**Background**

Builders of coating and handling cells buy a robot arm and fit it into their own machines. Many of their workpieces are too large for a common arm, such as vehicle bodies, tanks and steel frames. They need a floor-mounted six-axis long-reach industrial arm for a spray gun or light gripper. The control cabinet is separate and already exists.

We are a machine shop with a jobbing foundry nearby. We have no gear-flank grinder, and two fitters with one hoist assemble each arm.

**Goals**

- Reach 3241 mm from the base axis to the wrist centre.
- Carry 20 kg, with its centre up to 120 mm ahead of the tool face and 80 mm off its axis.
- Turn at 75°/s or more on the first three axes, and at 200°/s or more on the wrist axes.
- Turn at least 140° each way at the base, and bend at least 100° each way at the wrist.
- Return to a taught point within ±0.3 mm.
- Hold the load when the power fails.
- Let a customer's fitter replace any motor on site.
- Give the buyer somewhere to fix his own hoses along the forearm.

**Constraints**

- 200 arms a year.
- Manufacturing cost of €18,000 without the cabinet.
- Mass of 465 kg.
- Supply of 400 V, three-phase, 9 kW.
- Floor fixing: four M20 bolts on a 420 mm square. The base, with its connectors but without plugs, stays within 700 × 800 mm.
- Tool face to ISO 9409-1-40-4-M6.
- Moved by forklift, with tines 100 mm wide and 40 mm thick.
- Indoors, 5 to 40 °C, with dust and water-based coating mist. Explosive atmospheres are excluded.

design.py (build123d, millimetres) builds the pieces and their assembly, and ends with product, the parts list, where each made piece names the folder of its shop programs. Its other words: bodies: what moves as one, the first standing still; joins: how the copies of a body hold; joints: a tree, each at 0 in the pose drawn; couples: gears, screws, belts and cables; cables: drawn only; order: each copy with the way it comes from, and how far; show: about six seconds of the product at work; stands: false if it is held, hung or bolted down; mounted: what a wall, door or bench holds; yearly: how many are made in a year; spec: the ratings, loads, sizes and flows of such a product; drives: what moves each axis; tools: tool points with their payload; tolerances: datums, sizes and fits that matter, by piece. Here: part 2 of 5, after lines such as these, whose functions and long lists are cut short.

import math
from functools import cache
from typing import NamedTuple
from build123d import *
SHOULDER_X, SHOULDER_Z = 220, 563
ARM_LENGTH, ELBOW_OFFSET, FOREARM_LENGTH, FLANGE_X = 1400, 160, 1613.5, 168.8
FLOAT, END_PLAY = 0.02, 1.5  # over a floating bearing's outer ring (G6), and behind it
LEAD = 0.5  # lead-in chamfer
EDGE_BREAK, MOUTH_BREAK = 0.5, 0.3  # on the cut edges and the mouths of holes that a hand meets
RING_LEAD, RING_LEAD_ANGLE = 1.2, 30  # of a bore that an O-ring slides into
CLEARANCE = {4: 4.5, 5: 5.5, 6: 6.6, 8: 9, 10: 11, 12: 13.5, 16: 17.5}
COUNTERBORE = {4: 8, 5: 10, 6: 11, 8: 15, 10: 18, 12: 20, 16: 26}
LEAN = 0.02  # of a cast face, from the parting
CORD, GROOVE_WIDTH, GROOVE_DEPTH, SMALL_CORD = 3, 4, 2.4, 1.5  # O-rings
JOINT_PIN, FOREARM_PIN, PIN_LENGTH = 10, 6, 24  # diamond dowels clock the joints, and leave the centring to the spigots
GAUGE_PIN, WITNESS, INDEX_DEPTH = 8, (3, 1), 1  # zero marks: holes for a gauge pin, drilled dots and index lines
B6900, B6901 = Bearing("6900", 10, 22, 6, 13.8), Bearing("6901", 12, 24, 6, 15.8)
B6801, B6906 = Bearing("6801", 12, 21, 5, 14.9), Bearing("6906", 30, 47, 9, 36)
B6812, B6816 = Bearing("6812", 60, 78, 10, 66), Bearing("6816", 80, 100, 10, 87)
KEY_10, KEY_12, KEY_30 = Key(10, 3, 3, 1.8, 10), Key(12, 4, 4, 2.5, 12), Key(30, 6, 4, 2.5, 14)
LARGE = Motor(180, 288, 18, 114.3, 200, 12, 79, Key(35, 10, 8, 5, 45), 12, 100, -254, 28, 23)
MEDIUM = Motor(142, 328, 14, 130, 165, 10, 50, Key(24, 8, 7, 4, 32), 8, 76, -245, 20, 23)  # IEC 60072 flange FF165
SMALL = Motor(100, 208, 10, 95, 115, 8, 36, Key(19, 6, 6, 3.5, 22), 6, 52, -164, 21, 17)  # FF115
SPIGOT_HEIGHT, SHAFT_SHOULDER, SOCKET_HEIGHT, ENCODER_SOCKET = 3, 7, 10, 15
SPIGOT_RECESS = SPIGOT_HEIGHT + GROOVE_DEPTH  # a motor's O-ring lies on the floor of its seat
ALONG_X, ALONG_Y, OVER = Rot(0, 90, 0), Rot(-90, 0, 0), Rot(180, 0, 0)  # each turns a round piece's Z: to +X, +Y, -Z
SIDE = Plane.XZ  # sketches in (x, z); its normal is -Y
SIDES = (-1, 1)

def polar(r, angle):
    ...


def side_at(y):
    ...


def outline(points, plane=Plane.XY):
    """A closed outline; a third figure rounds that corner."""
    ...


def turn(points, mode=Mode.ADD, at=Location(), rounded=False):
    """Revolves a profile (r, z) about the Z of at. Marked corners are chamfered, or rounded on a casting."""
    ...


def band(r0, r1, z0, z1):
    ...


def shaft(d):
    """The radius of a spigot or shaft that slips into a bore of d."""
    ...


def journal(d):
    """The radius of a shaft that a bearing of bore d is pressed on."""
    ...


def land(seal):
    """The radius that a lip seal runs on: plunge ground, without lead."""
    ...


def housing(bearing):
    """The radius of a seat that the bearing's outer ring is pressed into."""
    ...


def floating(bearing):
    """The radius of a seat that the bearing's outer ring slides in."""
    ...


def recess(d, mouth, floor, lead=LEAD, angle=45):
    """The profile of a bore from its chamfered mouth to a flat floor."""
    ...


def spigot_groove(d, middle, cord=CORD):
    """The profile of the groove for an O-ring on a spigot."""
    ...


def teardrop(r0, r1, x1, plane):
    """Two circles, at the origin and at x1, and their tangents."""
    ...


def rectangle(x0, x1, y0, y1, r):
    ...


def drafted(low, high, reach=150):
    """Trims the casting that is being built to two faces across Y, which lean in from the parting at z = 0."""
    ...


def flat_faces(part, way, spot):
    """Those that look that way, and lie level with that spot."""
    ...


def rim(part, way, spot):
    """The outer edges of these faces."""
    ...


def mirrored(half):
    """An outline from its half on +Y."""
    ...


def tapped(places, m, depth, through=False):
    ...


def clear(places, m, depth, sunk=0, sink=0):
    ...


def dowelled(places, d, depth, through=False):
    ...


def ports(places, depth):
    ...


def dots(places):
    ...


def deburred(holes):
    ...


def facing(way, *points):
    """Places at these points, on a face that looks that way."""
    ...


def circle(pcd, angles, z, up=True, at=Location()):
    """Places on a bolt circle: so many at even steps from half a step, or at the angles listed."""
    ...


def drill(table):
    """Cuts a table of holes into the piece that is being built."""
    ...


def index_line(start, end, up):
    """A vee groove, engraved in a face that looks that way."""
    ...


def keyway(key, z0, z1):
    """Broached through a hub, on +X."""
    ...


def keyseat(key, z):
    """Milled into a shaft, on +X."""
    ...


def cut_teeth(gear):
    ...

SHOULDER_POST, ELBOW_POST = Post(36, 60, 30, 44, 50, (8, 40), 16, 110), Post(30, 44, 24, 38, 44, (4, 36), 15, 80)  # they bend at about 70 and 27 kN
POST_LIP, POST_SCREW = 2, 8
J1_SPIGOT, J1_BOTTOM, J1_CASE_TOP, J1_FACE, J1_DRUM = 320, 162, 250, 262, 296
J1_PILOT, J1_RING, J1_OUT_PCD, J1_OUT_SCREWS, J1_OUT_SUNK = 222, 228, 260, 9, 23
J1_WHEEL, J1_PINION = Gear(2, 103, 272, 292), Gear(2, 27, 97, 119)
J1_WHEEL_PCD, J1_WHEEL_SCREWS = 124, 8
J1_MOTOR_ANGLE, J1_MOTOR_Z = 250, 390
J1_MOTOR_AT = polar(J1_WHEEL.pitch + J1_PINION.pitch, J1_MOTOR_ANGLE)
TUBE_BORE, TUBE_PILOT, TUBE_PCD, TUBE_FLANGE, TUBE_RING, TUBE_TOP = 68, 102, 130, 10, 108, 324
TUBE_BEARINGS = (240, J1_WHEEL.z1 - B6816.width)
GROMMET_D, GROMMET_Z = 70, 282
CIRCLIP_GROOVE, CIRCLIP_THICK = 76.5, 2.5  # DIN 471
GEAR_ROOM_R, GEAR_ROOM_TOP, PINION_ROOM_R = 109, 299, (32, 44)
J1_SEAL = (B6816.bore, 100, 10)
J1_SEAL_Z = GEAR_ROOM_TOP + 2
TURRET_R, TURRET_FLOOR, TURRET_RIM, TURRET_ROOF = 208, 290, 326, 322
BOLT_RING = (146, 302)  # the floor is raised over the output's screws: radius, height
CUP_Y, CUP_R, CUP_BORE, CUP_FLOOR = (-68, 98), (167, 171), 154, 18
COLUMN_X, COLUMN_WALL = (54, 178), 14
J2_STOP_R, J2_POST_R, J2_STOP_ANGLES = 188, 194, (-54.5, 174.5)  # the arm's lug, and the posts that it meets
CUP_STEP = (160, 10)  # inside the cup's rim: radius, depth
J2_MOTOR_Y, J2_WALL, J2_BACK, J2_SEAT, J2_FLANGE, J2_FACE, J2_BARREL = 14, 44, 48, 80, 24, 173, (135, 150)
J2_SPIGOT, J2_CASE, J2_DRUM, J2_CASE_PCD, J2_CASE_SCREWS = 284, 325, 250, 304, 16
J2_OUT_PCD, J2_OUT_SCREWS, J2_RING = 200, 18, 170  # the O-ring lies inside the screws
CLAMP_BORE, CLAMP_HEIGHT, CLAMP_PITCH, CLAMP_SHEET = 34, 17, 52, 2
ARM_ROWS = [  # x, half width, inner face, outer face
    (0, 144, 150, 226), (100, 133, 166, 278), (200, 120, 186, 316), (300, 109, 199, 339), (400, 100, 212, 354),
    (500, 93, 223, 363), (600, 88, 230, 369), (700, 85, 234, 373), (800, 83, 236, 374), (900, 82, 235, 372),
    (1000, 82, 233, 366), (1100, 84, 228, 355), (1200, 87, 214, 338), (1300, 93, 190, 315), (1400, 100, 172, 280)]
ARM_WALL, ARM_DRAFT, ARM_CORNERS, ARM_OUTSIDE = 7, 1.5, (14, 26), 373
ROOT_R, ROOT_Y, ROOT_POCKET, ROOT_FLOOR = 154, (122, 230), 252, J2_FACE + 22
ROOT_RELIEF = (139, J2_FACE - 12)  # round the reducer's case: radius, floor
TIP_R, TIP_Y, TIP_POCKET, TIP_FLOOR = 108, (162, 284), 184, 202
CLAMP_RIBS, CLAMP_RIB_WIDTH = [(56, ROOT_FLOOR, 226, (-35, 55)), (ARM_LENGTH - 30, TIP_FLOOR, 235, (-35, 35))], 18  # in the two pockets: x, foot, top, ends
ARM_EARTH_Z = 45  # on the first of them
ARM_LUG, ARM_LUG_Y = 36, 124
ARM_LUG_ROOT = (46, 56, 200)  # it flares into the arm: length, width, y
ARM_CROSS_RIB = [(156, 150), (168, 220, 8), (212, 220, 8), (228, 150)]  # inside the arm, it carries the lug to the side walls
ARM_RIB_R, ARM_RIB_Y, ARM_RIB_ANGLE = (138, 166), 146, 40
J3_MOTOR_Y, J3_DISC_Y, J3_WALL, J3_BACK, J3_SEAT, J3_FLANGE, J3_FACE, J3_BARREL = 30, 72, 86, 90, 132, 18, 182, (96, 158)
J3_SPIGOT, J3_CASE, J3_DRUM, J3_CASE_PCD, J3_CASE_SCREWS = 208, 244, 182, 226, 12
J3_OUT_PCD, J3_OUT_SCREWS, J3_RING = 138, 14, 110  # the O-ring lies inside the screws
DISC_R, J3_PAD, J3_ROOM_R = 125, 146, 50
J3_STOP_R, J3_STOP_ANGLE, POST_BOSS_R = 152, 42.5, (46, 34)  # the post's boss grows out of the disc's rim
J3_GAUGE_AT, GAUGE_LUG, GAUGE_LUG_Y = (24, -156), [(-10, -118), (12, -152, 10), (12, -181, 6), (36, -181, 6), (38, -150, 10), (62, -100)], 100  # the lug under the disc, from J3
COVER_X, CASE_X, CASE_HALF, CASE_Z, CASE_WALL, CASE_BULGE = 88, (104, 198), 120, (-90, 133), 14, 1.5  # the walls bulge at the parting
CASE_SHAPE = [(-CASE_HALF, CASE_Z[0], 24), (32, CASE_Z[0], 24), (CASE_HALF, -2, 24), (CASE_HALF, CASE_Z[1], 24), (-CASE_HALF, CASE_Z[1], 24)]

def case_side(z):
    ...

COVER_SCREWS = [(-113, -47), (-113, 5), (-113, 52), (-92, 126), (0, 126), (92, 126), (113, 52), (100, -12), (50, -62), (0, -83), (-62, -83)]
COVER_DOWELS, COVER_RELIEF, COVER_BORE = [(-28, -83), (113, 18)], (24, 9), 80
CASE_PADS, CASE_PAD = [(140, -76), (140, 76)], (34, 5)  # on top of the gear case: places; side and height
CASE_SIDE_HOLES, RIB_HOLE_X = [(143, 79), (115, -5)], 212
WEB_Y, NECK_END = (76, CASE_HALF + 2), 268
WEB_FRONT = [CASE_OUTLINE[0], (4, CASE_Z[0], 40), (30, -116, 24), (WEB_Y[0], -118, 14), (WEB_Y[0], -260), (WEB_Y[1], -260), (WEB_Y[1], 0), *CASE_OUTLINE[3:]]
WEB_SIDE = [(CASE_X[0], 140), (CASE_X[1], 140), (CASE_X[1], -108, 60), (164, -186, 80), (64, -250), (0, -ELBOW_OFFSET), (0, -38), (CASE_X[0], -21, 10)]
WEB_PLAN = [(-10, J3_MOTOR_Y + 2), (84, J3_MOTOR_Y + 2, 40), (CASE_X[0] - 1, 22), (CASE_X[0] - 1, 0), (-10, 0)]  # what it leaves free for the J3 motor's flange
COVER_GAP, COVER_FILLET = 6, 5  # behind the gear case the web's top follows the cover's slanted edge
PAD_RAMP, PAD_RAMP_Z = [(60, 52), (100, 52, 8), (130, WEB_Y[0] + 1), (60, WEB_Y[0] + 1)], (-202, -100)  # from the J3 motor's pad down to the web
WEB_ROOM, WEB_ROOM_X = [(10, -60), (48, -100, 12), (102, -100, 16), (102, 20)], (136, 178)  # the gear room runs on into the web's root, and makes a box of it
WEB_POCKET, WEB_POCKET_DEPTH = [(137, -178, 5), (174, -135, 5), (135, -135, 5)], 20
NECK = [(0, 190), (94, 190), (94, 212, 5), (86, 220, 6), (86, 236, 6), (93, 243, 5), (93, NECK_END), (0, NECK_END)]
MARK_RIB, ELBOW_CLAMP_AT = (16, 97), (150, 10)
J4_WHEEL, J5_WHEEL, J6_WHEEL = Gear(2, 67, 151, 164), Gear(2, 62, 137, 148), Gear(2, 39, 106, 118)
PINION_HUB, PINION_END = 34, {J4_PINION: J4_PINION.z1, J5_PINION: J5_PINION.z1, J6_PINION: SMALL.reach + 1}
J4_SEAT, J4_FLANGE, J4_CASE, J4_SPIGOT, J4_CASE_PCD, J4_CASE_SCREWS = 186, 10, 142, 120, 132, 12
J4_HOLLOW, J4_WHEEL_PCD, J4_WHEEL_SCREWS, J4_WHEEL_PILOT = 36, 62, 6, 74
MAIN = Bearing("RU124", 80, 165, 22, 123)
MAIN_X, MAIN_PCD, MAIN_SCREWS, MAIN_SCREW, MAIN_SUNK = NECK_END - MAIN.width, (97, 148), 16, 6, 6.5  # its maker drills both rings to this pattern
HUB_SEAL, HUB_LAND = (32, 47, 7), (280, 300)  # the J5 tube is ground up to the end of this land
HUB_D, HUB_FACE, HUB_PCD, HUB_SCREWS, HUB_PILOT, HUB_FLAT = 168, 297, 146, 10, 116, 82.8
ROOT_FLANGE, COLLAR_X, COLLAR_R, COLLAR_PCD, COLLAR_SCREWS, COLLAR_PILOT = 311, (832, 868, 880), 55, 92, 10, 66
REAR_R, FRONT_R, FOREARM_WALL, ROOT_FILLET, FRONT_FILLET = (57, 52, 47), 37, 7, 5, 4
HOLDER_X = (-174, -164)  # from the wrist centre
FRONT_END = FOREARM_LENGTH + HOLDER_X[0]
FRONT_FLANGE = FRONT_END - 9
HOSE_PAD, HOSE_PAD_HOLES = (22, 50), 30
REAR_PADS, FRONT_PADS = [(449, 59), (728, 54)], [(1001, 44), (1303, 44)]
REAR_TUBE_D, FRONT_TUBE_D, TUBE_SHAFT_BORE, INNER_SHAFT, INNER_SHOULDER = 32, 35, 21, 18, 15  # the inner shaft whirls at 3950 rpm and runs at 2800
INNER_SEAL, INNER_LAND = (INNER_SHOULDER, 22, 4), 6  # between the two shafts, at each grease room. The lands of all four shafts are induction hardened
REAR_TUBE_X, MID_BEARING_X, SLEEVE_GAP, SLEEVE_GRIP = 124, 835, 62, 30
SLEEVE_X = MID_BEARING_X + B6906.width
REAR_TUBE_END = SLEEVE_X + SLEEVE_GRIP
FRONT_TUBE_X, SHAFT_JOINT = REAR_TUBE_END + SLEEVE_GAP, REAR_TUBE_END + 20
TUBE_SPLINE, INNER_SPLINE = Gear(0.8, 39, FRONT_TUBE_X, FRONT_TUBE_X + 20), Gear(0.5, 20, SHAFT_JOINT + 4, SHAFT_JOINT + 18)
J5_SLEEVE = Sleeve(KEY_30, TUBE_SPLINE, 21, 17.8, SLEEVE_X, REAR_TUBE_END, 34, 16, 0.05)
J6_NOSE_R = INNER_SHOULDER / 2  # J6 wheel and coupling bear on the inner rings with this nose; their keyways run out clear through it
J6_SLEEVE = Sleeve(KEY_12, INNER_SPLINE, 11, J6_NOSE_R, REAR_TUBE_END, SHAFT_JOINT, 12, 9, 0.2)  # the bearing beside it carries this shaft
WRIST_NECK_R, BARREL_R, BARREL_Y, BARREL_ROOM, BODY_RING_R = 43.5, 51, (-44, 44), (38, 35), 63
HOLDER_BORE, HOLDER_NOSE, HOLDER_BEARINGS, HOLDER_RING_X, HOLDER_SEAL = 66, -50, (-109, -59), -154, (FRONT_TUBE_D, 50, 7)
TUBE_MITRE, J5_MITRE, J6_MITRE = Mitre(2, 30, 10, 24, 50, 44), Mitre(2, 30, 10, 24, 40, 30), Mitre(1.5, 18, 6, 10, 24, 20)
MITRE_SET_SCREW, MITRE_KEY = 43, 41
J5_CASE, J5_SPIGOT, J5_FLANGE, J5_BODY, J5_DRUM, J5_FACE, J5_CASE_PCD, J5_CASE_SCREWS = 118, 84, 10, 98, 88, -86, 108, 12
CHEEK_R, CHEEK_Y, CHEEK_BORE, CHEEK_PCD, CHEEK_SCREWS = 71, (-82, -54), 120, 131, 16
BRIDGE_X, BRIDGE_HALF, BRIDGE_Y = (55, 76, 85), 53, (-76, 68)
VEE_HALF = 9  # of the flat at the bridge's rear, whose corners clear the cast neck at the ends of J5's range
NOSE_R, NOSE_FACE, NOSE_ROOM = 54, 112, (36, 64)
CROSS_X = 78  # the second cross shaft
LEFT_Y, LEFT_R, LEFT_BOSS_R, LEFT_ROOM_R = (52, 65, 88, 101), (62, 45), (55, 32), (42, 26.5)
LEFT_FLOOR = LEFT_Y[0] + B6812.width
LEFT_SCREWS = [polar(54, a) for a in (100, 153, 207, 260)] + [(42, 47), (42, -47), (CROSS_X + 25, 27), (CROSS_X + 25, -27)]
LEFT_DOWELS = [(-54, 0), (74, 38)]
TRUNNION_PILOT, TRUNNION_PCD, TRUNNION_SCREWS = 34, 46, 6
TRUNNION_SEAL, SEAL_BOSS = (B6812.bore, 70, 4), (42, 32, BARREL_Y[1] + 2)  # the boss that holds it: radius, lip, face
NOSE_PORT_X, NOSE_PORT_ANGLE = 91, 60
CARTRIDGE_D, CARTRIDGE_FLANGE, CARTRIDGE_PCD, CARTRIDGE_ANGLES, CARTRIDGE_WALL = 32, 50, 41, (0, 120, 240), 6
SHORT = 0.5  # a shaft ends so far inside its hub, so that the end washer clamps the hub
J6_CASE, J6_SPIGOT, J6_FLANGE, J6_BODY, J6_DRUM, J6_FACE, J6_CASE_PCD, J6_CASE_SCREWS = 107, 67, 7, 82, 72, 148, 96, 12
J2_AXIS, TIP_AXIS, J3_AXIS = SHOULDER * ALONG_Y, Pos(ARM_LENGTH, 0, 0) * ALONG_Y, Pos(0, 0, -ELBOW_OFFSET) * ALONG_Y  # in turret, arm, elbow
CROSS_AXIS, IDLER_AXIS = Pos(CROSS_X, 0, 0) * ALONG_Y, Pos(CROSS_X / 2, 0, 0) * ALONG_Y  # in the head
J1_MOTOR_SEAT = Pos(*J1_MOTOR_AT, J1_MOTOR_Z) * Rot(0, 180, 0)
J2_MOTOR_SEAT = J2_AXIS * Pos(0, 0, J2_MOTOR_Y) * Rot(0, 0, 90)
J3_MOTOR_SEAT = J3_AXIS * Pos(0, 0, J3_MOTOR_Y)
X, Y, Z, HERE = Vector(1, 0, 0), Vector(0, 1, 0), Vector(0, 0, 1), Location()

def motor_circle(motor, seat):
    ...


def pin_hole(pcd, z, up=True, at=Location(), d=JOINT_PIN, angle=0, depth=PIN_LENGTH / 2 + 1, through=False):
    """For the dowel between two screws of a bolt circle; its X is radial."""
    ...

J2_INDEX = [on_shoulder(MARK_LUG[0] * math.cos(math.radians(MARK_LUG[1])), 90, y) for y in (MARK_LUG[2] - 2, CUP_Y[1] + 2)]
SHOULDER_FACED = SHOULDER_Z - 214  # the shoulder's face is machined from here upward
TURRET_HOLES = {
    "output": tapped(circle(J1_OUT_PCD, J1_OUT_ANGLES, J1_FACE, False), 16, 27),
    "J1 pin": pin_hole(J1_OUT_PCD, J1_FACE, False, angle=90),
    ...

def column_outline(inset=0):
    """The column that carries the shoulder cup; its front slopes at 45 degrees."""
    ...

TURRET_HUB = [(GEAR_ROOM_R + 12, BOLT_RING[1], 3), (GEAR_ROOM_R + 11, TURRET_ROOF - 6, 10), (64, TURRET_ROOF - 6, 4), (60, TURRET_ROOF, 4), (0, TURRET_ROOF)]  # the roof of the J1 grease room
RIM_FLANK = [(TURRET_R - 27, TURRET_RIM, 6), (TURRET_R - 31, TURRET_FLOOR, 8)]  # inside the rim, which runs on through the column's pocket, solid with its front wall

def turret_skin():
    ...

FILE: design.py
@cache
def turret_rooms():
    with BuildPart() as rooms:
        turn([(0, J1_FACE - 1), (GEAR_ROOM_R, J1_FACE - 1), (GEAR_ROOM_R, GEAR_ROOM_TOP, 4), (43, GEAR_ROOM_TOP), (43, TURRET_ROOF + 1), (0, TURRET_ROOF + 1)], rounded=True)
        narrow, wide = PINION_ROOM_R
        turn([(0, J1_FACE + 7), (narrow, J1_FACE + 7, 2), (narrow, GEAR_ROOM_TOP + 4), (wide, TURRET_ROOF), (wide, J1_MOTOR_Z + 1), (0, J1_MOTOR_Z + 1)], at=Pos(*J1_MOTOR_AT), rounded=True)
        step = CUP_Y[0] + CUP_STEP[1]
        turn([(0, CUP_Y[0] - 1), (CUP_STEP[0], CUP_Y[0] - 1), (CUP_STEP[0] - 0.3, step), (CUP_BORE + 2, step), (CUP_BORE, CUP_FLOOR, 8), (133, CUP_FLOOR), (129, J2_MOTOR_Y), (40, J2_MOTOR_Y), (40, J2_WALL),
              (J2_SPIGOT / 2 - 3, J2_WALL, 3), (J2_SPIGOT / 2 - 3, CUP_Y[1] + 1), (0, CUP_Y[1] + 1)], at=J2_AXIS, rounded=True)
        with BuildSketch(side_at(CUP_Y[1] - 18), mode=Mode.PRIVATE) as pocket:
            add(outline(column_outline(COLUMN_WALL)))
            with Locations((SHOULDER_X, SHOULDER_Z)):
                Circle(CUP_R[1] + 1, mode=Mode.SUBTRACT)
            fillet(pocket.vertices(), 6)
        with BuildPart():
            extrude(pocket.sketch, CUP_Y[1] - CUP_Y[0] - 19, dir=-Y)
            turn([(0, TURRET_FLOOR), (BOLT_RING[0], TURRET_FLOOR), BOLT_RING, *TURRET_HUB], Mode.SUBTRACT, rounded=True)
            turn([(SHOULDER_X, TURRET_FLOOR), (SHOULDER_X, TURRET_RIM), *RIM_FLANK], Mode.SUBTRACT, rounded=True)
    return rooms.part


def make_turret():
    with BuildPart() as turret:
        add(turret_skin())
        add(turret_rooms(), mode=Mode.SUBTRACT)
        with BuildPart(mode=Mode.PRIVATE) as shoulder:  # cup, lugs and column share one edge break
            square = extrude(split(flat_faces(turret_skin(), Y, Y * CUP_Y[1]), Plane.XY.offset(SHOULDER_FACED), mode=Mode.PRIVATE), -2 * EDGE_BREAK)
            chamfer(rim(shoulder, Y, Y * CUP_Y[1]).sort_by(Axis.Z)[1:], EDGE_BREAK)
        add(square - shoulder.part, mode=Mode.SUBTRACT)
        turn(recess(J1_PILOT, J1_FACE, J1_FACE + 5), Mode.SUBTRACT)
        turn(recess(J1_SEAL[1], GEAR_ROOM_TOP - 1, J1_SEAL_Z + J1_SEAL[2]), Mode.SUBTRACT)
        for seat in (J1_MOTOR_SEAT, J2_MOTOR_SEAT):
            turn(recess(LARGE.spigot, 0, SPIGOT_RECESS), Mode.SUBTRACT, seat)
        turn(recess(J2_CASE + 3, CUP_Y[1], J2_SEAT), Mode.SUBTRACT, J2_AXIS)
        turn(recess(J2_SPIGOT, J2_SEAT, J2_SEAT - 14, RING_LEAD, RING_LEAD_ANGLE), Mode.SUBTRACT, J2_AXIS)
        index_line(*J2_INDEX, Z)
        drill(TURRET_HOLES)
    return turret.part


ARM_CLAMPS = [Location(Plane((x, top, 0), x_dir=Z, z_dir=Y)) for x, _, top, _ in CLAMP_RIBS]
ARM_EARTH = ARM_CLAMPS[0] * Pos(ARM_EARTH_Z, 0, 0) * Rot(0, 0, -90)
ARM_BOLTS = {
    "J2": clear(circle(J2_OUT_PCD, J2_OUT_SCREWS, ROOT_FLOOR, at=ALONG_Y), 12, ROOT_FLOOR - J2_FACE, 2, 22),
    "J3": clear(circle(J3_OUT_PCD, J3_OUT_SCREWS, TIP_FLOOR, at=TIP_AXIS), 10, TIP_FLOOR - J3_FACE, 2, 20)}
ARM_HOLES = {
    "J2 pin": pin_hole(J2_OUT_PCD, J2_FACE, False, ALONG_Y),
    "J3 pin": pin_hole(J3_OUT_PCD, J3_FACE, False, TIP_AXIS),
    "gauge": dowelled(facing(-Y, (ARM_LENGTH + J3_GAUGE_AT[1], ARM_RIB_Y, -J3_GAUGE_AT[0])), GAUGE_PIN, 12),
    "clamp": tapped([clamp * Pos(s * CLAMP_PITCH / 2, 0, 0) for clamp in ARM_CLAMPS for s in SIDES], 4, 9),
    "earth": tapped([ARM_EARTH], 6, 11)}


def arm_section(x, half, inner, outer, wall=0):
    """A rounded box whose inner and outer faces are drafted from the parting line."""
    half, inner, outer = half - wall, inner + wall, outer - wall
    lean = half * math.tan(math.radians(ARM_DRAFT))
    return outline([(inner + lean, half, ARM_CORNERS[0] - wall), (outer - lean, half, ARM_CORNERS[1] - wall), (outer, 0),
                    (outer - lean, -half, ARM_CORNERS[1] - wall), (inner + lean, -half, ARM_CORNERS[0] - wall), (inner, 0)], Plane.YZ.offset(x))


@cache
def arm_skin():
    with BuildPart() as skin:
        loft([arm_section(*row) for row in ARM_ROWS])
        turn([(0, ROOT_Y[0]), (ROOT_R, ROOT_Y[0], 4), (ROOT_R, 185, 40), (ROOT_R - 7, ROOT_Y[1], 10), (0, ROOT_Y[1])], at=ALONG_Y, rounded=True)
        turn([(0, TIP_Y[0]), (TIP_R, TIP_Y[0], 4), (TIP_R, 205, 40), (TIP_R - 4, TIP_Y[1], 6), (0, TIP_Y[1])], at=TIP_AXIS, rounded=True)
        loft([outline(rectangle(J2_STOP_R - length / 2, J2_STOP_R + length / 2, -width / 2, width / 2, 4), side_at(y))
              for length, width, y in ((ARM_LUG, ARM_LUG, ARM_LUG_Y), (ARM_LUG, ARM_LUG, CUP_Y[1] + SHOULDER_POST.height), ARM_LUG_ROOT)], ruled=True)
        rib = [(ARM_RIB_R[0], ARM_RIB_Y, 3), (ARM_RIB_R[1], ARM_RIB_Y, 3), (ARM_RIB_R[1], 196), (ARM_RIB_R[1] - 30, 222), (TIP_R - 4, 200), (TIP_R - 4, 178), (ARM_RIB_R[0], 178, 5)]
        start = Vector(-math.cos(math.radians(ARM_RIB_ANGLE)), 0, -math.sin(math.radians(ARM_RIB_ANGLE)))
        revolve(outline(rib, Plane((ARM_LENGTH, 0, 0), x_dir=start, z_dir=start.cross(Y))), Axis((ARM_LENGTH, 0, 0), Y), 2 * ARM_RIB_ANGLE)
    return skin.part


@cache
def arm_rooms():
    """The hollow that the harness climbs in, and the pockets for the bolts at its ends."""
    with BuildPart() as rooms:
        loft([arm_section(*row, ARM_WALL) for row in ARM_ROWS])
        with Locations((90, 0, 0)):
            Box(ARM_LENGTH - 155, 1000, 1000, align=(Align.MIN, Align.CENTER, Align.CENTER), mode=Mode.INTERSECT)
        extrude(outline(ARM_CROSS_RIB), ROOT_R, both=True, mode=Mode.SUBTRACT)
        for axis, r, d, floor in ((ALONG_Y, ROOT_R, ROOT_POCKET, ROOT_FLOOR), (TIP_AXIS, TIP_R - 8, TIP_POCKET, TIP_FLOOR)):
            turn(band(0, r, 0, floor), Mode.SUBTRACT, axis)
            turn([(0, floor), (d / 2, floor, 4), (d / 2 + 3, 340), (0, 340)], at=axis, rounded=True)
        for x, foot, top, ends in CLAMP_RIBS:
            extrude(outline(rectangle(x - CLAMP_RIB_WIDTH / 2, x + CLAMP_RIB_WIDTH / 2, *ends, 5), side_at(top)), top - foot + 1, taper=-2, mode=Mode.SUBTRACT)
        turn([(0, ROOT_Y[0] - 1), (ROOT_RELIEF[0] + 1, ROOT_Y[0] - 1), (*ROOT_RELIEF, 5), (0, ROOT_RELIEF[1])], at=ALONG_Y, rounded=True)
    return rooms.part


def make_upper_arm():
    with BuildPart() as arm:
        add(arm_skin())
        add(arm_rooms(), mode=Mode.SUBTRACT)
        turn(recess(J2_DRUM, ROOT_RELIEF[1], J2_FACE), Mode.SUBTRACT, ALONG_Y)
        turn(recess(J3_DRUM, TIP_Y[0], J3_FACE), Mode.SUBTRACT, TIP_AXIS)
        extrude(outline(rectangle(0, ARM_LENGTH, -ROOT_R, ROOT_R, 1), side_at(ARM_OUTSIDE)), 5, dir=Y, mode=Mode.SUBTRACT)  # where the gate is milled off
        drill(ARM_BOLTS | ARM_HOLES)
    return arm.part


J4_INDEX = [Vector(x, -MARK_RIB[1], 0) for x in (MAIN_X - 6, NECK_END + 2)]
J3_POST = facing(Y, (polar(J3_STOP_R, J3_STOP_ANGLE)[0], J3_SEAT, polar(J3_STOP_R, J3_STOP_ANGLE)[1] - ELBOW_OFFSET))[0]
COVER_EDGE = Plane((0, *CASE_SHAPE[1][:2]), x_dir=X, z_dir=Y + Z)  # across the cover's slanted edge; its Y points away from the cover
ELBOW_CLAMP = Location(Plane((ELBOW_CLAMP_AT[0], WEB_Y[1], ELBOW_CLAMP_AT[1]), x_dir=Z, z_dir=Y))
ELBOW_HOLES = {
    "J3 motor": tapped(motor_circle(MEDIUM, J3_MOTOR_SEAT), MEDIUM.screw, 20),
    "J3 case": tapped(circle(J3_CASE_PCD, J3_CASE_SCREWS, J3_SEAT, at=J3_AXIS), 10, 25),
    "J3 pin": pin_hole(J3_CASE_PCD, J3_SEAT, at=J3_AXIS),
    "gauge": dowelled(facing(Y, (J3_GAUGE_AT[0], J3_SEAT, J3_GAUGE_AT[1] - ELBOW_OFFSET)), GAUGE_PIN, J3_SEAT - GAUGE_LUG_Y, True),
    "post": tapped([J3_POST * Pos(0, 0, -ELBOW_POST.shank)], POST_SCREW, 16),
    "clamp": tapped([ELBOW_CLAMP * Pos(s * CLAMP_PITCH / 2, 0, 0) for s in SIDES], 4, 9),
    "cover": tapped(facing(-X, *[(CASE_X[0], y, z) for y, z in COVER_SCREWS]), 5, 13),
    "dowel": dowelled(facing(-X, *[(CASE_X[0], y, z) for y, z in COVER_DOWELS]), 6, 10),
    "J4 case": tapped(circle(J4_CASE_PCD, J4_CASE_SCREWS, J4_SEAT, False, ALONG_X), 5, 12),
    "main": tapped(circle(MAIN_PCD[1], MAIN_SCREWS, MAIN_X, at=ALONG_X), MAIN_SCREW, 16),
    "pads": deburred(tapped(facing(Z, *[(x, y, CASE_Z[1] + CASE_PAD[1]) for x, y in CASE_PADS]), 6, 9)),
    "side": deburred(tapped(facing(-Y, *[(x, -case_side(z), z) for x, z in CASE_SIDE_HOLES], (RIB_HOLE_X, -MARK_RIB[1], 0)), 5, 6)),
    "case ports": ports(facing(-Y, *[(143, -case_side(z), z) for z in (60, -60)]), CASE_WALL + 2),
    "J3 ports": ports(circle(176, (75, 180), J3_DISC_Y, False, J3_AXIS), J3_WALL - J3_DISC_Y + 1)}


@cache
def elbow_skin():
    with BuildPart() as skin:
        extrude(outline(WEB_FRONT, Plane.YZ), CASE_X[1])
        extrude(outline(WEB_SIDE, SIDE), 2 * CASE_HALF, both=True, mode=Mode.INTERSECT)
        front = [face for face in skin.faces() if face.normal_at().X > 0.1]
        fillet([edge for edge in skin.edges() if sum(edge in face.edges() for face in front) == 1 and edge.center().X > WEB_SIDE[4][0] + 1], 9)
        extrude(outline([(CASE_X[0], COVER_GAP, COVER_FILLET), (-DISC_R, COVER_GAP), (-DISC_R, -2 * CASE_HALF), (CASE_X[0], -2 * CASE_HALF)], COVER_EDGE), 2 * CASE_HALF, both=True, mode=Mode.SUBTRACT)
        extrude(outline(WEB_PLAN), -ELBOW_OFFSET, mode=Mode.SUBTRACT)
        turn(NECK, at=ALONG_X, rounded=True)
        extrude(outline([(-MARK_RIB[1], 0), *mirrored([(LEAN * MARK_RIB[0] - MARK_RIB[1], MARK_RIB[0], 4), (-70, MARK_RIB[0])])], Plane.YZ.offset(CASE_X[1] - 10)), NECK_END - CASE_X[1] + 10)
        turn([(0, J3_DISC_Y), (DISC_R - 14, J3_DISC_Y, 10), (DISC_R, J3_WALL + 4, 14), (DISC_R, J3_SEAT), (0, J3_SEAT)], at=J3_AXIS, rounded=True)
        half = J3_PAD / 2
        extrude(outline(rectangle(-half, half, -half - ELBOW_OFFSET, half - ELBOW_OFFSET, 12), side_at(J3_MOTOR_Y)), J3_DISC_Y - J3_MOTOR_Y + 2, dir=Y)
        extrude(outline(PAD_RAMP, Plane.XY.offset(PAD_RAMP_Z[0])), PAD_RAMP_Z[1] - PAD_RAMP_Z[0])
        outward = (J3_POST.position - Vector(0, J3_SEAT, -ELBOW_OFFSET)).normalized()
        extrude(teardrop(*POST_BOSS_R, POST_BOSS_R[0], Plane(J3_POST.position - outward * POST_BOSS_R[0], x_dir=outward, z_dir=Y)), J3_SEAT - WEB_Y[1] + 2, dir=-Y)
        extrude(outline([(x, z - ELBOW_OFFSET, *r) for x, z, *r in GAUGE_LUG], side_at(J3_SEAT)), J3_SEAT - GAUGE_LUG_Y)
        half = CASE_PAD[0] / 2
        for x, y in CASE_PADS:
            extrude(outline(rectangle(x - half, x + half, y - half, y + half, 5), Plane.XY.offset(CASE_Z[1] - 1)), CASE_PAD[1] + 1, taper=5)
    return skin.part


@cache
def elbow_rooms():
    with BuildPart() as rooms:
        with BuildSketch(Plane.YZ.offset(CASE_X[0] - 1)):
            add(outline(CASE_SHAPE))
            offset(amount=-CASE_WALL)
        extrude(amount=J4_SEAT - CASE_X[0] - 1)
        fillet(rooms.edges().group_by(Axis.X)[-1], 3)
        turn(band(0, J4_SPIGOT / 2 + 2, J4_SEAT + 14, NECK_END + 1), at=ALONG_X)
        turn(band(0, J4_SPIGOT / 2 - 3, J4_SEAT - 5, J4_SEAT + 14), at=ALONG_X)
        turn([(0, J3_MOTOR_Y - 1), (J3_ROOM_R, J3_MOTOR_Y - 1), (J3_ROOM_R, J3_WALL), (J3_SPIGOT / 2 - 3, J3_WALL, 3), (J3_SPIGOT / 2 - 3, J3_SEAT + 1), (0, J3_SEAT + 1)], at=J3_AXIS, rounded=True)
        with BuildPart(mode=Mode.PRIVATE) as root:
            extrude(outline(WEB_ROOM, Plane.YZ.offset(WEB_ROOM_X[0])), WEB_ROOM_X[1] - WEB_ROOM_X[0])
            fillet(root.edges().filter_by(Axis.X, reverse=True), 10)
        add(root.part)
        extrude(outline(WEB_POCKET, side_at(WEB_Y[0] + WEB_POCKET_DEPTH)), WEB_POCKET_DEPTH + 1)
    return rooms.part


def make_elbow_housing():
    with BuildPart() as housing:
        add(elbow_skin())
        with BuildPart(mode=Mode.PRIVATE) as joint_face:  # disc, boss and lug share one edge break
            extrude(flat_faces(elbow_skin(), Y, Y * J3_SEAT), -2 * EDGE_BREAK)
            chamfer(joint_face.edges().group_by(Axis.Y)[-1], EDGE_BREAK)
        split(bisect_by=side_at(J3_SEAT - 2 * EDGE_BREAK))
        add(joint_face.part)
        add(elbow_rooms(), mode=Mode.SUBTRACT)
        chamfer(rim(housing, -Y, Y * J3_MOTOR_Y) + rim(housing, X, X * NECK_END), EDGE_BREAK)
        chamfer(rim(housing, -X, X * CASE_X[0]).filter_by(lambda e: e.center().Z > 0 or e.center().Y < 0), EDGE_BREAK)
        turn(recess(MEDIUM.spigot, 0, SPIGOT_RECESS), Mode.SUBTRACT, J3_MOTOR_SEAT)
        turn(recess(J3_SPIGOT, J3_SEAT, J3_SEAT - 14, RING_LEAD, RING_LEAD_ANGLE), Mode.SUBTRACT, J3_AXIS)
        turn(band(0, J4_CASE / 2 + 0.5, J4_SEAT - 4, J4_SEAT), Mode.SUBTRACT, ALONG_X)
        turn(recess(J4_SPIGOT, J4_SEAT, J4_SEAT + 15), Mode.SUBTRACT, ALONG_X)
        turn(recess(MAIN.outside, NECK_END, MAIN_X), Mode.SUBTRACT, ALONG_X)
        turn(recess(ELBOW_POST.d, 0, -ELBOW_POST.shank), Mode.SUBTRACT, J3_POST)
        index_line(*J4_INDEX, -Y)
        drill(ELBOW_HOLES)
    return housing.part


def hose_pads(pads):
    """Pads for hose clips, on -X, which is up."""
    for z, top in pads:
        extrude(outline(rectangle(-HOSE_PAD[1] / 2, HOSE_PAD[1] / 2, z - HOSE_PAD[0] / 2, z + HOSE_PAD[0] / 2, 5), Plane.YZ.offset(-top)), 20, taper=-3)


def hose_pad_holes(pads):
    return deburred(tapped(facing(-X, *[(-top, s * HOSE_PAD_HOLES / 2, z) for z, top in pads for s in SIDES]), 5, 7))


REAR_SKIN = [(0, HUB_FACE), (HUB_D / 2, HUB_FACE), (HUB_D / 2, ROOT_FLANGE), (REAR_R[0] + 2, ROOT_FLANGE, ROOT_FILLET), (REAR_R[0] - 1, 360, 200), (REAR_R[1] - 1, 470, 900), (REAR_R[2], 640, 900),
             (REAR_R[2], COLLAR_X[0] - 22, 30), (COLLAR_R, COLLAR_X[0], 12), (COLLAR_R, COLLAR_X[1]), (0, COLLAR_X[1])]
REAR_ROOM = [(0, HUB_FACE - 5), (REAR_R[0] - FOREARM_WALL, HUB_FACE - 5), (REAR_R[0] - FOREARM_WALL - 1, 360), (REAR_R[1] - FOREARM_WALL - 1, 470), (REAR_R[2] - FOREARM_WALL, 640),
             (REAR_R[2] - FOREARM_WALL, COLLAR_X[0] - 24, 10), (21, MID_BEARING_X - 8, 5), (21, COLLAR_X[1] + 1), (0, COLLAR_X[1] + 1)]

REAR_HOLES = {
    "hub": clear(circle(HUB_PCD, HUB_SCREWS, ROOT_FLANGE), 8, ROOT_FLANGE - HUB_FACE),
    "collar": tapped(circle(COLLAR_PCD, COLLAR_SCREWS, COLLAR_X[1]), 6, 20),
    "hub pin": pin_hole(HUB_PCD, HUB_FACE, False, d=FOREARM_PIN, depth=9),
    "collar pin": pin_hole(COLLAR_PCD, COLLAR_X[1], d=FOREARM_PIN, depth=17),
    "pads": hose_pad_holes(REAR_PADS)}


@cache
def rear_forearm_skin():
    with BuildPart() as skin:
        turn(REAR_SKIN, rounded=True)
        hose_pads(REAR_PADS)
    return skin.part


def make_rear_forearm():
    with BuildPart() as tube:
        add(rear_forearm_skin())
        chamfer(rim(tube, -Z, Z * HUB_FACE) + rim(tube, Z, Z * ROOT_FLANGE) + rim(tube, Z, Z * COLLAR_X[1]), EDGE_BREAK)
        turn([(0, HUB_FACE - 3), (shaft(HUB_PILOT), HUB_FACE - 3, LEAD), (shaft(HUB_PILOT), HUB_FACE), (0, HUB_FACE)])
        turn(REAR_ROOM, Mode.SUBTRACT, rounded=True)
        turn(recess(COLLAR_PILOT, COLLAR_X[1], SLEEVE_X + END_PLAY), Mode.SUBTRACT)
        turn(recess(2 * floating(B6906), SLEEVE_X + END_PLAY, MID_BEARING_X - END_PLAY), Mode.SUBTRACT)
        drill(REAR_HOLES)
    return tube.part


FRONT_SKIN = [(0, COLLAR_X[1]), (COLLAR_R, COLLAR_X[1]), (COLLAR_R, COLLAR_X[2]), (FRONT_R, COLLAR_X[2], FRONT_FILLET), (FRONT_R, FRONT_FLANGE, FRONT_FILLET), (COLLAR_R, FRONT_FLANGE), (COLLAR_R, FRONT_END), (0, FRONT_END)]
FRONT_ROOM = band(0, FRONT_R - FOREARM_WALL - 1, COLLAR_X[1] - 5, FRONT_END + 1)
FRONT_HOLES = {
    "collar": clear(circle(COLLAR_PCD, COLLAR_SCREWS, COLLAR_X[2]), 6, COLLAR_X[2] - COLLAR_X[1]),
    "wrist": clear(circle(COLLAR_PCD, COLLAR_SCREWS, FRONT_FLANGE, False), 6, FRONT_END - FRONT_FLANGE),
    "collar pin": pin_hole(COLLAR_PCD, COLLAR_X[1], False, d=FOREARM_PIN, depth=9),
    "wrist pin": pin_hole(COLLAR_PCD, FRONT_END, d=FOREARM_PIN, depth=FRONT_END - FRONT_FLANGE, through=True),
    "pads": hose_pad_holes(FRONT_PADS)}


@cache
def front_forearm_skin():
    with BuildPart() as skin:
        turn(FRONT_SKIN, rounded=True)
        hose_pads(FRONT_PADS)
    return skin.part


def make_front_forearm():
    with BuildPart() as tube:
        add(front_forearm_skin())
        chamfer(tube.edges().filter_by(GeomType.CIRCLE).filter_by(lambda e: math.isclose(e.radius, COLLAR_R)), EDGE_BREAK)
        turn([(0, COLLAR_X[1] - 3), (shaft(COLLAR_PILOT), COLLAR_X[1] - 3, LEAD), (shaft(COLLAR_PILOT), COLLAR_X[1]), (0, COLLAR_X[1])])
        turn(FRONT_ROOM, Mode.SUBTRACT)
        turn(recess(HOLDER_BORE, FRONT_END, FRONT_END - 5), Mode.SUBTRACT)
        drill(FRONT_HOLES)
    return tube.part


BODY_HOLES = {
    "forearm": tapped(circle(COLLAR_PCD, COLLAR_SCREWS, HOLDER_X[1], False, ALONG_X), 6, 18),
    "pin": pin_hole(COLLAR_PCD, HOLDER_X[1], False, ALONG_X, FOREARM_PIN, depth=8),
    "J5 case": tapped(circle(J5_CASE_PCD, J5_CASE_SCREWS, BARREL_Y[0], False, ALONG_Y), 4, 8),
    "trunnion": tapped(circle(TRUNNION_PCD, TRUNNION_SCREWS, BARREL_Y[1], at=ALONG_Y), 4, BARREL_Y[1] - BARREL_ROOM[1], True),
    "ports": ports([place for s in SIDES for place in facing(Z * s, (0, 8, s * BARREL_R))], BARREL_R - BARREL_ROOM[0] + 1),
    "zero": dots(facing(-Z, (0, BARREL_Y[0] + 5, -BODY_RING_R)))}


@cache
def wrist_body_skin():
    with BuildPart() as skin:
        turn([(0, HOLDER_X[1]), (COLLAR_R, HOLDER_X[1]), (COLLAR_R, -142, 10), (WRIST_NECK_R, -132, 12), (WRIST_NECK_R, 0), (0, 0)], at=ALONG_X, rounded=True)
        turn([(0, BARREL_Y[0]), (BODY_RING_R, BARREL_Y[0]), (BODY_RING_R, BARREL_Y[0] + 13, 2), (BARREL_R, BARREL_Y[0] + 14, 3), (BARREL_R, BARREL_Y[1], 2), (0, BARREL_Y[1])], at=ALONG_Y, rounded=True)
    return skin.part


@cache
def wrist_body_rooms():
    with BuildPart() as rooms:
        turn([(0, HOLDER_X[1] - 1), (HOLDER_BORE / 2 - 2.5, HOLDER_X[1] - 1), (HOLDER_BORE / 2 - 2.5, -140), (HOLDER_BORE / 2 + 1, -136), (HOLDER_BORE / 2 + 1, -24, 4), (0, -24)], at=ALONG_X, rounded=True)
        turn([(0, BARREL_Y[0] - 1), (BARREL_ROOM[0], BARREL_Y[0] - 1), (BARREL_ROOM[0], BARREL_ROOM[1], 4), (14, BARREL_ROOM[1]), (14, BARREL_Y[1] + 1), (0, BARREL_Y[1] + 1)], at=ALONG_Y, rounded=True)
    return rooms.part


def make_wrist_body():
    with BuildPart() as body:
        add(wrist_body_skin())
        add(wrist_body_rooms(), mode=Mode.SUBTRACT)
        chamfer(rim(body, -X, X * HOLDER_X[1]), EDGE_BREAK)
        chamfer(rim(body, -Y, Y * BARREL_Y[0]), MOUTH_BREAK)  # the neck leaves no room for more
        turn(recess(HOLDER_BORE, HOLDER_X[1], -134, RING_LEAD, RING_LEAD_ANGLE), Mode.SUBTRACT, ALONG_X)
        turn(recess(J5_SPIGOT, BARREL_Y[0], BARREL_Y[0] + 4), Mode.SUBTRACT, ALONG_Y)
        turn(recess(TRUNNION_PILOT, BARREL_Y[1], BARREL_ROOM[1] - 2), Mode.SUBTRACT, ALONG_Y)
        drill(BODY_HOLES)
    return body.part


NOSE_PORT_WAYS = [Vector(0, *polar(1, s * NOSE_PORT_ANGLE)) for s in SIDES]
HEAD_HOLES = {
    "cheek": tapped(circle(CHEEK_PCD, CHEEK_SCREWS, CHEEK_Y[0], False, ALONG_Y), 4, 9),
    "cover": tapped(facing(Y, *[(x, LEFT_Y[2], z) for x, z in LEFT_SCREWS]), 4, 10),
    "dowel": dowelled(facing(Y, *[(x, LEFT_Y[2], z) for x, z in LEFT_DOWELS]), 4, 8),
    "cartridge": tapped(circle(CARTRIDGE_PCD, CARTRIDGE_ANGLES, LEFT_FLOOR, at=CROSS_AXIS), 4, 7.5),
    "J6 case": tapped(circle(J6_CASE_PCD, J6_CASE_SCREWS, NOSE_FACE, at=ALONG_X), 4, 11),
    "ports": ports([place for way in NOSE_PORT_WAYS for place in facing(way, X * NOSE_PORT_X + way * (NOSE_R - 2))], NOSE_R - NOSE_ROOM[0] / 2),
    "zero": dots(facing(-Z, (0, CHEEK_Y[1] - 5, -CHEEK_R)))}


@cache
def wrist_head_skin():
    with BuildPart() as skin:
        rear, shoulder, front = BRIDGE_X
        corner = (front - LEAN * BRIDGE_HALF, BRIDGE_HALF, 3)
        with BuildPart():  # its rear is a vee that points back, whose flanks the neck swings up to
            extrude(outline([(front, 0), *mirrored([corner, (shoulder, BRIDGE_HALF), (rear, VEE_HALF)])], side_at(BRIDGE_Y[1])), BRIDGE_Y[1] - CHEEK_Y[1])
            drafted(CHEEK_Y[0], BRIDGE_Y[1])
        tangent = polar(CHEEK_R - 1, 76)
        with BuildPart(mode=Mode.PRIVATE) as plate:
            extrude(outline([(front, 0), *mirrored([corner, tangent])], side_at(CHEEK_Y[1])), CHEEK_Y[1] - BRIDGE_Y[0])
            chamfer(plate.edges().group_by(Axis.Y)[0], 2)
        add(plate.part)
        turn([(0, CHEEK_Y[0]), (CHEEK_R, CHEEK_Y[0]), (CHEEK_R, CHEEK_Y[1], 2), (0, CHEEK_Y[1])], at=ALONG_Y, rounded=True)
        turn([(0, front - 4), (NOSE_R - 2, front - 4), (NOSE_R - 2, 94, 4), (NOSE_R, 98, 4), (NOSE_R, NOSE_FACE), (0, NOSE_FACE)], at=ALONG_X, rounded=True)
        for radii, inner_face in ((LEFT_BOSS_R, LEFT_Y[0]), (LEFT_R, LEFT_Y[1])):
            with BuildPart():
                extrude(teardrop(*radii, CROSS_X, side_at(LEFT_Y[2])), LEFT_Y[2] - inner_face + 1, dir=-Y)
                drafted(inner_face - 0.5, LEFT_Y[3])
        turn(band(0, CARTRIDGE_D / 2 + CARTRIDGE_WALL, 0, LEFT_Y[1]), at=CROSS_AXIS)  # the left boss runs down into the nose
        turn([(0, SEAL_BOSS[2]), (SEAL_BOSS[0], SEAL_BOSS[2], 2), (SEAL_BOSS[0], LEFT_Y[1]), (0, LEFT_Y[1])], at=ALONG_Y, rounded=True)
        turn([(0, CHEEK_Y[1]), (BODY_RING_R + 3, CHEEK_Y[1]), (BODY_RING_R + 3, -28), (rear - 2, -22), (0, -22)], Mode.SUBTRACT, ALONG_Y)
    return skin.part


def make_wrist_head():
    with BuildPart() as head:
        add(wrist_head_skin())
        chamfer(rim(head, -Y, Y * CHEEK_Y[0]) + rim(head, Y, Y * LEFT_Y[2]) + rim(head, X, X * NOSE_FACE), EDGE_BREAK)
        turn(recess(CHEEK_BORE, CHEEK_Y[0], CHEEK_Y[1] + 1), Mode.SUBTRACT, ALONG_Y)
        extrude(teardrop(*LEFT_ROOM_R, CROSS_X, side_at(LEFT_Y[2])), LEFT_Y[2] - LEFT_FLOOR, dir=-Y, mode=Mode.SUBTRACT)
        turn(recess(2 * housing(B6812), LEFT_FLOOR, LEFT_Y[0]), Mode.SUBTRACT, ALONG_Y)
        turn(recess(TRUNNION_SEAL[1], LEFT_Y[0], LEFT_Y[0] - TRUNNION_SEAL[2]), Mode.SUBTRACT, ALONG_Y)
        turn(band(0, SEAL_BOSS[1], BARREL_Y[1], LEFT_Y[0]), Mode.SUBTRACT, ALONG_Y)
        turn(recess(CARTRIDGE_D, LEFT_FLOOR, 0), Mode.SUBTRACT, CROSS_AXIS)
        turn(recess(J6_SPIGOT, NOSE_FACE, CROSS_X + J6_MITRE.back), Mode.SUBTRACT, ALONG_X)
        turn(band(0, NOSE_ROOM[0] / 2, NOSE_ROOM[1], NOSE_FACE), Mode.SUBTRACT, ALONG_X)
        drill(HEAD_HOLES)
    return head.part


# ================================================================ turned pieces: Z is the station along their axis
# The spur gears' flanks are ground to ISO 1328 grade 6 after hardening, by a gear grinding house. They are drawn and hobbed at their finished size
def turned(profile, holes={}, gear=None, keyed=None, seats=(), grooves=()):
    """A turned piece with its grooves, teeth, keyway (key, from, to), key seats (key, middle) and holes."""
    with BuildPart() as piece:
        turn(profile)
        for section in grooves:
            turn(section, Mode.SUBTRACT)
        if gear:
            cut_teeth(gear)
        if keyed:
            keyway(*keyed)
        for seat in seats:
            keyseat(*seat)
        drill(holes)
    return piece.part


def set_screw_hole(m, r, bore, z):
    """Opposite the key."""
    return tapped(facing(-X, (-r, 0, z)), m, r - bore / 2 + 1, True)


TUBE_GROOVE = J1_WHEEL.z1
CABLE_TUBE = [
    (TUBE_BORE / 2, J1_BOTTOM - TUBE_FLANGE, 2), (TUBE_PCD / 2 + 8, J1_BOTTOM - TUBE_FLANGE, LEAD), (TUBE_PCD / 2 + 8, J1_BOTTOM, LEAD), (shaft(TUBE_PILOT), J1_BOTTOM),
    (shaft(TUBE_PILOT), J1_BOTTOM + 8, LEAD), (43, J1_BOTTOM + 8), (43, TUBE_BEARINGS[0]), (journal(B6816.bore), TUBE_BEARINGS[0]), (journal(B6816.bore), TUBE_TOP, 1.5),
    (GROMMET_D / 2, TUBE_TOP, 1.5), (GROMMET_D / 2, GROMMET_Z), (TUBE_BORE / 2, GROMMET_Z)]
CIRCLIP_SEAT = band(CIRCLIP_GROOVE / 2, B6816.bore / 2 + 1, TUBE_GROOVE, TUBE_GROOVE + CIRCLIP_THICK + 0.15)
CABLE_TUBE_HOLES = {"flange": clear(circle(TUBE_PCD, 4, J1_BOTTOM - TUBE_FLANGE, False), 6, TUBE_FLANGE)}


def make_cable_tube():
    with BuildPart() as tube:
        turn(CABLE_TUBE)
        turn(CIRCLIP_SEAT, Mode.SUBTRACT)
        drill(CABLE_TUBE_HOLES)
    return tube.part


J1_WHEEL_BLANK = [(housing(B6816), J1_WHEEL.z0, LEAD), (J1_WHEEL.tip, J1_WHEEL.z0), (J1_WHEEL.tip, J1_WHEEL.z1), (housing(B6816), J1_WHEEL.z1, LEAD)]
J1_WHEEL_HOLES = {"hub": clear(circle(J1_WHEEL_PCD, J1_WHEEL_SCREWS, J1_WHEEL.z1), 6, J1_WHEEL.z1 - J1_WHEEL.z0, 7)}


def make_j1_wheel():
    return turned(J1_WHEEL_BLANK, J1_WHEEL_HOLES, J1_WHEEL)


J1_PINION_SEAT, J1_PINION_RELIEF, J1_PINION_NECK = 104, (21.5, 58, 64), (23, 80)  # the broach runs out in the relief, the hob in the neck
J1_PINION_BLANK = [
    (LARGE.key.shaft / 2, SHAFT_SHOULDER + 1, LEAD), (28, SHAFT_SHOULDER + 1, 1), (28, J1_PINION_NECK[1]), J1_PINION_NECK, (J1_PINION_NECK[0], J1_PINION.z0), (J1_PINION.tip, J1_PINION.z0), (J1_PINION.tip, J1_PINION.z1),
    (COUNTERBORE[12] / 2, J1_PINION.z1), (COUNTERBORE[12] / 2, J1_PINION_SEAT), (CLEARANCE[12] / 2, J1_PINION_SEAT), (CLEARANCE[12] / 2, LARGE.reach), (LARGE.key.shaft / 2, LARGE.reach)]


def make_j1_pinion():
    with BuildPart() as pinion:
        turn(J1_PINION_BLANK)
        turn(band(0, *J1_PINION_RELIEF), Mode.SUBTRACT)
        keyway(LARGE.key, SHAFT_SHOULDER, J1_PINION_RELIEF[1] + 1)
        cut_teeth(J1_PINION)
    return pinion.part


def pinion_blank(gear):
    bore, hub, end = SMALL.key.shaft / 2, PINION_HUB / 2, PINION_END[gear]
    front = [(hub, gear.z1), (hub, end, LEAD)] if end > gear.z1 else []
    return [(bore, SHAFT_SHOULDER, LEAD), (hub, SHAFT_SHOULDER, LEAD), (hub, gear.z0), (gear.tip, gear.z0), (gear.tip, gear.z1), *front, (bore, end, LEAD)]


def make_wrist_pinion(gear):
    return turned(pinion_blank(gear), gear=gear, keyed=(SMALL.key, SHAFT_SHOULDER, PINION_END[gear]))


J4_INPUT_X = J4_WHEEL.z1 - 2
REAR_BEARING_X, TUBE_HUB_R = J4_INPUT_X - B6906.width, 22  # the rear tube's fixed bearing lies between the wheel's lip and the wave generator
J4_WHEEL_BLANK = [(21, J4_WHEEL.z0, 0.3), (J4_WHEEL.tip, J4_WHEEL.z0), (J4_WHEEL.tip, J4_WHEEL.z1), (J4_WHEEL_PILOT / 2, J4_WHEEL.z1, LEAD), (J4_WHEEL_PILOT / 2, J4_INPUT_X),
                  (housing(B6906), J4_INPUT_X, LEAD), (housing(B6906), REAR_BEARING_X), (21, REAR_BEARING_X)]
J4_WHEEL_HOLES = {"hub": clear(circle(J4_WHEEL_PCD, J4_WHEEL_SCREWS, J4_WHEEL.z0, False), 4, J4_INPUT_X - J4_WHEEL.z0, 4.5)}


def make_j4_wheel():
    return turned(J4_WHEEL_BLANK, J4_WHEEL_HOLES, J4_WHEEL)


J5_WHEEL_BLANK = [(KEY_30.shaft / 2, REAR_TUBE_X, LEAD), (TUBE_HUB_R, REAR_TUBE_X, LEAD), (TUBE_HUB_R, J5_WHEEL.z0), (J5_WHEEL.tip, J5_WHEEL.z0), (J5_WHEEL.tip, J5_WHEEL.z1),
                  (17.8, J5_WHEEL.z1), (17.8, REAR_BEARING_X), (KEY_30.shaft / 2, REAR_BEARING_X, LEAD)]
J5_WHEEL_HOLES = {"set": set_screw_hole(5, TUBE_HUB_R, KEY_30.shaft, J5_WHEEL.z0 - 6)}


def make_j5_wheel():
    return turned(J5_WHEEL_BLANK, J5_WHEEL_HOLES, J5_WHEEL, (KEY_30, REAR_TUBE_X, REAR_BEARING_X))


J6_WHEEL_BLANK = [(KEY_12.shaft / 2, J6_WHEEL.z0, LEAD), (J6_WHEEL.tip, J6_WHEEL.z0), (J6_WHEEL.tip, J6_WHEEL.z1), (12, J6_WHEEL.z1), (12, REAR_TUBE_X - 1), (J6_NOSE_R, REAR_TUBE_X - 1), (J6_NOSE_R, REAR_TUBE_X), (KEY_12.shaft / 2, REAR_TUBE_X)]


def make_j6_wheel():
    return turned(J6_WHEEL_BLANK, gear=J6_WHEEL, keyed=(KEY_12, J6_WHEEL.z0, REAR_TUBE_X))


HUB_FLOOR = HUB_FACE - 4
HUB_SEAL_X = HUB_FLOOR - HUB_SEAL[2]
HUB = [(20, NECK_END - 8, LEAD), (shaft(MAIN.bore), NECK_END - 8, LEAD), (shaft(MAIN.bore), NECK_END), (60, NECK_END), (60, NECK_END + 1.5), (HUB_D / 2, NECK_END + 1.5, LEAD), (HUB_D / 2, HUB_FACE, LEAD),
       (HUB_PILOT / 2, HUB_FACE, LEAD), (HUB_PILOT / 2, HUB_FLOOR), (HUB_SEAL[1] / 2, HUB_FLOOR, LEAD), (HUB_SEAL[1] / 2, HUB_SEAL_X), (20, HUB_SEAL_X)]
HUB_HOLES = {
    "output": clear(circle(MAIN_PCD[0], MAIN_SCREWS, HUB_FLOOR), MAIN_SCREW, HUB_FLOOR - NECK_END, 12),
    "output pin": pin_hole(MAIN_PCD[0], NECK_END, False, d=FOREARM_PIN, depth=9),
    "forearm": tapped(circle(HUB_PCD, HUB_SCREWS, HUB_FACE), 8, 19),
    "pin": pin_hole(HUB_PCD, HUB_FACE, d=FOREARM_PIN, depth=17)}


def make_j4_hub():
    with BuildPart() as hub:
        turn(HUB)
        with Locations((0, -HUB_FLAT, NECK_END)):  # for the zero scale
            Box(HUB_D, 10, 2 * (HUB_FACE - NECK_END) + 2, align=(Align.CENTER, Align.MAX, Align.CENTER), mode=Mode.SUBTRACT)
        drill(HUB_HOLES)
    return hub.part


def tube_end(end, way, fixed):
    """Inside a J5 tube, from its end: the J6 shaft's fixed bearing with the seal behind it, or its floating one."""
    if not fixed:
        floor = end + way * (B6901.width + END_PLAY)
        return [(floating(B6901), end, 0.3), (floating(B6901), floor), (TUBE_SHAFT_BORE / 2, floor)]
    shoulder, floor = end + way * B6901.width, end + way * (B6901.width + INNER_SEAL[2])
    return [(housing(B6901), end, 0.3), (housing(B6901), shoulder), (INNER_SEAL[1] / 2, shoulder), (INNER_SEAL[1] / 2, floor), (TUBE_SHAFT_BORE / 2, floor)]


def spline_end(sleeve):
    """The outside of a shaft in its sleeve: the teeth, the neck that the hob runs out in, and the pilot."""
    spline, pilot = sleeve.spline, (sleeve.bore - sleeve.play) / 2
    neck, shoulder = spline.pitch - 1.5 * spline.module, sleeve.end - sleeve.pilot
    return [(spline.tip, spline.z0, spline.module), (spline.tip, spline.z1), (neck, spline.z1), (neck, shoulder), (spline.tip, shoulder), (pilot, shoulder + 1), (pilot, sleeve.end + 2 * END_PLAY)]


def pilot_groove(sleeve):
    return spigot_groove(sleeve.bore, sleeve.ring_z, SMALL_CORD)


FRONT_TUBE_END, R30 = FOREARM_LENGTH - J6_MITRE.back, journal(KEY_30.shaft)
TUBE_SHOULDER = FOREARM_LENGTH + HOLDER_BEARINGS[0]
HOLDER_LAND = (TUBE_SHOULDER - 20, TUBE_SHOULDER - 2.5)  # a cone leads the lip on to it; journal and key seat pass clear of the lip
REAR_TUBE = [(shaft(KEY_30.shaft), REAR_TUBE_X, LEAD), (shaft(KEY_30.shaft), REAR_BEARING_X - 1), (R30, REAR_BEARING_X), (R30, J4_INPUT_X), (land(HUB_SEAL), J4_INPUT_X, LEAD), (land(HUB_SEAL), HUB_LAND[1]),
             (REAR_TUBE_D / 2, HUB_LAND[1]), (REAR_TUBE_D / 2, MID_BEARING_X), (R30, MID_BEARING_X), (R30, REAR_TUBE_END, LEAD), *tube_end(REAR_TUBE_END, -1, False), *tube_end(REAR_TUBE_X, 1, True)[::-1]]
FRONT_TUBE = [*spline_end(J5_SLEEVE), (FRONT_TUBE_D / 2, J5_SLEEVE.end + 2 * END_PLAY), (FRONT_TUBE_D / 2, HOLDER_LAND[0]), *[(land(HOLDER_SEAL), z) for z in HOLDER_LAND], (FRONT_TUBE_D / 2 - 1, TUBE_SHOULDER),
              (R30, TUBE_SHOULDER), (R30, FRONT_TUBE_END, LEAD), *tube_end(FRONT_TUBE_END, -1, True), *tube_end(FRONT_TUBE_X, 1, False)[::-1]]
REAR_TUBE_KEYS = [(KEY_30, J5_WHEEL.z0 + 6), (KEY_30, SLEEVE_X + 13)]
FRONT_TUBE_KEYS = [(KEY_30, FOREARM_LENGTH - MITRE_KEY)]


def make_rear_tube_shaft():
    return turned(REAR_TUBE, seats=REAR_TUBE_KEYS)


def make_front_tube_shaft():
    return turned(FRONT_TUBE, gear=TUBE_SPLINE, seats=FRONT_TUBE_KEYS, grooves=[pilot_groove(J5_SLEEVE)])


REAR_SHAFT_X, FRONT_SHAFT_END = J6_WHEEL.z0 + SHORT, FOREARM_LENGTH - J6_MITRE.front - SHORT
R12, R10 = journal(KEY_12.shaft), journal(KEY_10.shaft)


def inner_span(tube_start, tube_end):
    """An inner shaft between its two bearings; its shoulders touch their inner rings only, and one runs in the seal."""
    start, end, shoulder, r = tube_start + B6901.width, tube_end - B6901.width, INNER_SHOULDER / 2, INNER_SHAFT / 2
    return [(R12, start), (shoulder, start, LEAD), (shoulder, start + INNER_LAND), (r, start + INNER_LAND + 3), (r, end - INNER_LAND - 3), (shoulder, end - INNER_LAND), (shoulder, end, LEAD), (R12, end)]


REAR_SHAFT = [(0, REAR_SHAFT_X), (R12, REAR_SHAFT_X, LEAD), *inner_span(REAR_TUBE_X, REAR_TUBE_END), (R12, SHAFT_JOINT - 1, LEAD), (0, SHAFT_JOINT - 1)]
FRONT_SHAFT = [(0, INNER_SPLINE.z0), *spline_end(J6_SLEEVE), (R12, J6_SLEEVE.end + 2 * END_PLAY), *inner_span(FRONT_TUBE_X, FRONT_TUBE_END),
               (R12, FRONT_TUBE_END - SHORT), (R10, FRONT_TUBE_END - SHORT), (R10, FRONT_SHAFT_END, LEAD), (0, FRONT_SHAFT_END)]
REAR_SHAFT_KEYS = [(KEY_12, J6_WHEEL.z0 + 9), (KEY_12, SHAFT_JOINT - 10)]
FRONT_SHAFT_KEYS = [(KEY_10, FRONT_SHAFT_END - 7)]
REAR_SHAFT_HOLES = {"end": tapped(facing(-Z, (0, 0, REAR_SHAFT_X)), 5, 12)}
FRONT_SHAFT_HOLES = {"end": tapped(facing(Z, (0, 0, FRONT_SHAFT_END)), 4, 10)}


def make_rear_inner_shaft():
    return turned(REAR_SHAFT, REAR_SHAFT_HOLES, seats=REAR_SHAFT_KEYS)


def make_front_inner_shaft():
    return turned(FRONT_SHAFT, FRONT_SHAFT_HOLES, INNER_SPLINE, seats=FRONT_SHAFT_KEYS, grooves=[pilot_groove(J6_SLEEVE)])
